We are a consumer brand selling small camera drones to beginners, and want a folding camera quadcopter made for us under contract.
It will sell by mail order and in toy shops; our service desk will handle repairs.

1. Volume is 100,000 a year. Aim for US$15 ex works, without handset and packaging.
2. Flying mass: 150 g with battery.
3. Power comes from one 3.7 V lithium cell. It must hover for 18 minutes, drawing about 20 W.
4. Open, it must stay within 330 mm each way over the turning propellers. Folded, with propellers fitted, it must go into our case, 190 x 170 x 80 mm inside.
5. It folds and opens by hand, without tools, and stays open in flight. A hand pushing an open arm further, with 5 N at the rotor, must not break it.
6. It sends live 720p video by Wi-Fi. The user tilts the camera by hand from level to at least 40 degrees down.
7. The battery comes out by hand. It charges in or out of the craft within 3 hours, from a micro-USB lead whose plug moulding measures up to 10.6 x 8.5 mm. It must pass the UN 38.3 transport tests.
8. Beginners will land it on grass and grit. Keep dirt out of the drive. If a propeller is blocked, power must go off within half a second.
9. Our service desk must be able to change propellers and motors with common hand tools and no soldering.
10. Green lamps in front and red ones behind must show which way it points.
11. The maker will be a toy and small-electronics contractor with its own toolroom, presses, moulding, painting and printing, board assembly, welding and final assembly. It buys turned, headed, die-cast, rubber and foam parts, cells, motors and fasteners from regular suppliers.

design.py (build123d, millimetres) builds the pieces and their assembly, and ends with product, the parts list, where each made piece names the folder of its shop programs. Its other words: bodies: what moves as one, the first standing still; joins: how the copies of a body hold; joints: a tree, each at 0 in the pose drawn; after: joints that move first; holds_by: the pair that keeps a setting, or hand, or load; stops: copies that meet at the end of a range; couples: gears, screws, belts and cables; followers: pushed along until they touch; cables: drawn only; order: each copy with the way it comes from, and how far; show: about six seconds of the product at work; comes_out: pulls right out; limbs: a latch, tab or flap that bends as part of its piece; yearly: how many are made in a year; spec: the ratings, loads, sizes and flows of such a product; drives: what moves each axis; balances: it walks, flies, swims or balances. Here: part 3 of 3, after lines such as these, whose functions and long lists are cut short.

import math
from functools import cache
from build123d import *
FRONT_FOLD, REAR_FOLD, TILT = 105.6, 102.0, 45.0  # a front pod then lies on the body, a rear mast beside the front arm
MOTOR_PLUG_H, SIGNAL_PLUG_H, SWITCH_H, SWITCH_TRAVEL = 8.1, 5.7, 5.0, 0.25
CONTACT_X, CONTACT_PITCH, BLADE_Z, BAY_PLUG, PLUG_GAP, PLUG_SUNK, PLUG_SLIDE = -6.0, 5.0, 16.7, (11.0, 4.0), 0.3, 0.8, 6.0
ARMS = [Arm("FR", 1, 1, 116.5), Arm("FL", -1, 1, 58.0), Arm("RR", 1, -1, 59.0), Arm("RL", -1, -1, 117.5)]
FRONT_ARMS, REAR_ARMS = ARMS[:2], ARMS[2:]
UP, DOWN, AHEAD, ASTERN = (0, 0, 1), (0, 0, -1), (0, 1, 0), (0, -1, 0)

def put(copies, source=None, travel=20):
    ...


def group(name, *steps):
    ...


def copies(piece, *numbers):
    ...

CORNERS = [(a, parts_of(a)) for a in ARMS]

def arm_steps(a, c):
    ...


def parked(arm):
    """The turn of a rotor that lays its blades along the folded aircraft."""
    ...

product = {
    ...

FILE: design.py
    # A motor comes with its plug on: its leads go into the open slot with it, and are laid along the beam before the lower sleeve closes it.
    # The bay plug hangs on the flight board's leads; it is passed down through the floor and stood in its seat just before the board is set down.
    "order": [
        *[step for a, c in CORNERS for step in arm_steps(a, c)],
        *[group(f"lamp {n + 1}", put(f"Lamp lens-{n + 1}"), put(lamp, ASTERN if n < 2 else AHEAD, 10)) for n, lamp in enumerate(copies("Green LED", 1, 2) + copies("Red LED", 1, 2))],
        group("camera back", put("Camera back-1"), put("Camera foam-1", AHEAD, 8)),
        group("camera", put("Camera front-1"), put("Camera module-1", ASTERN, 12), put("@camera back", ASTERN, 10), put(copies("Camera screw", 1, 2), ASTERN, 12),
              put("Friction ring-1", (-1, 0, 0), 5), put("Friction ring-2", (1, 0, 0), 5)),
        group("board", put("Flight board-1"), put(["Switch body-1", "Switch plunger-1"], UP, 8),
              put([*copies("Motor socket", 1, 2, 3, 4), *copies("Signal socket", 1, 2, 3), "Barometer foam-1"], UP, 8)),
        group("top", put("Top shell-1"), put("Tail cover-1", UP), put(copies("Tail screw", 1, 2), DOWN, 15)),
        group("charger", put("Charge board-1"), put("Pack socket-1", UP, 8)),
        group("pack", put("Battery tray-1"), put("Cell tape-1", UP, 12), put("Cell-1", UP, 12), put("@charger", UP, 12), put("Thermistor-1", UP, 8), put("Battery lid-1", UP, 12)),
        put("Lower shell-1"),
        *[put(f"@lamp {n}", UP) for n in (1, 2, 3, 4)], put("@camera", UP, 25),
        {"put": ["Bay plug-1"], "path": [[0, 0, -1], [0, PLUG_SLIDE, 0], [0, 0, 40]]},
        put("@board", UP), put("Video module-1", UP), put(copies("Board screw", *range(1, 7)), UP),
        *[put(f"@arm {a.tag}", UP, 40) for a in ARMS[::-1]],
        put([*copies("Motor plug", 1, 2, 3, 4), *copies("Signal plug", 1, 2, 3)], UP, 12),
        put("Lamp carrier-1", UP), put("@top", UP, 35), put("Nose hood-1", UP, 30),
        put([*copies("Hinge screw", 1, 2, 3, 4), *copies("Shell screw", *range(1, 7))], DOWN),
        put("Belly-1", DOWN), put(copies("Belly screw", 1, 2, 3, 4), DOWN),
        put([c["propeller"] for _, c in CORNERS], UP, 15), put(copies("Propeller screw", 1, 2, 3, 4), UP, 10),
        put("@pack", ASTERN, 110),
    ],
    "show": [
        {"light": True, "move": {"switch": SWITCH_TRAVEL}, "seconds": 0.3},
        {"move": {"switch": 0, "camera tilt": TILT, **{f"rotor {a.tag}": 1440 for a in ARMS}}, "seconds": 2, "steady": True},
        {"move": {"camera tilt": 0, **{f"rotor {a.tag}": 2520 + parked(a) for a in ARMS}}, "seconds": 1.7, "steady": True},
        {"move": {f"fold {a.tag}": FRONT_FOLD for a in FRONT_ARMS}, "seconds": 1.2},
        {"move": {f"fold {a.tag}": REAR_FOLD for a in REAR_ARMS}, "seconds": 1.2},
    ],
    "spec": {"grams": 150, "volts": 3.7, "watts": 20, "run_hours": 0.3},
}
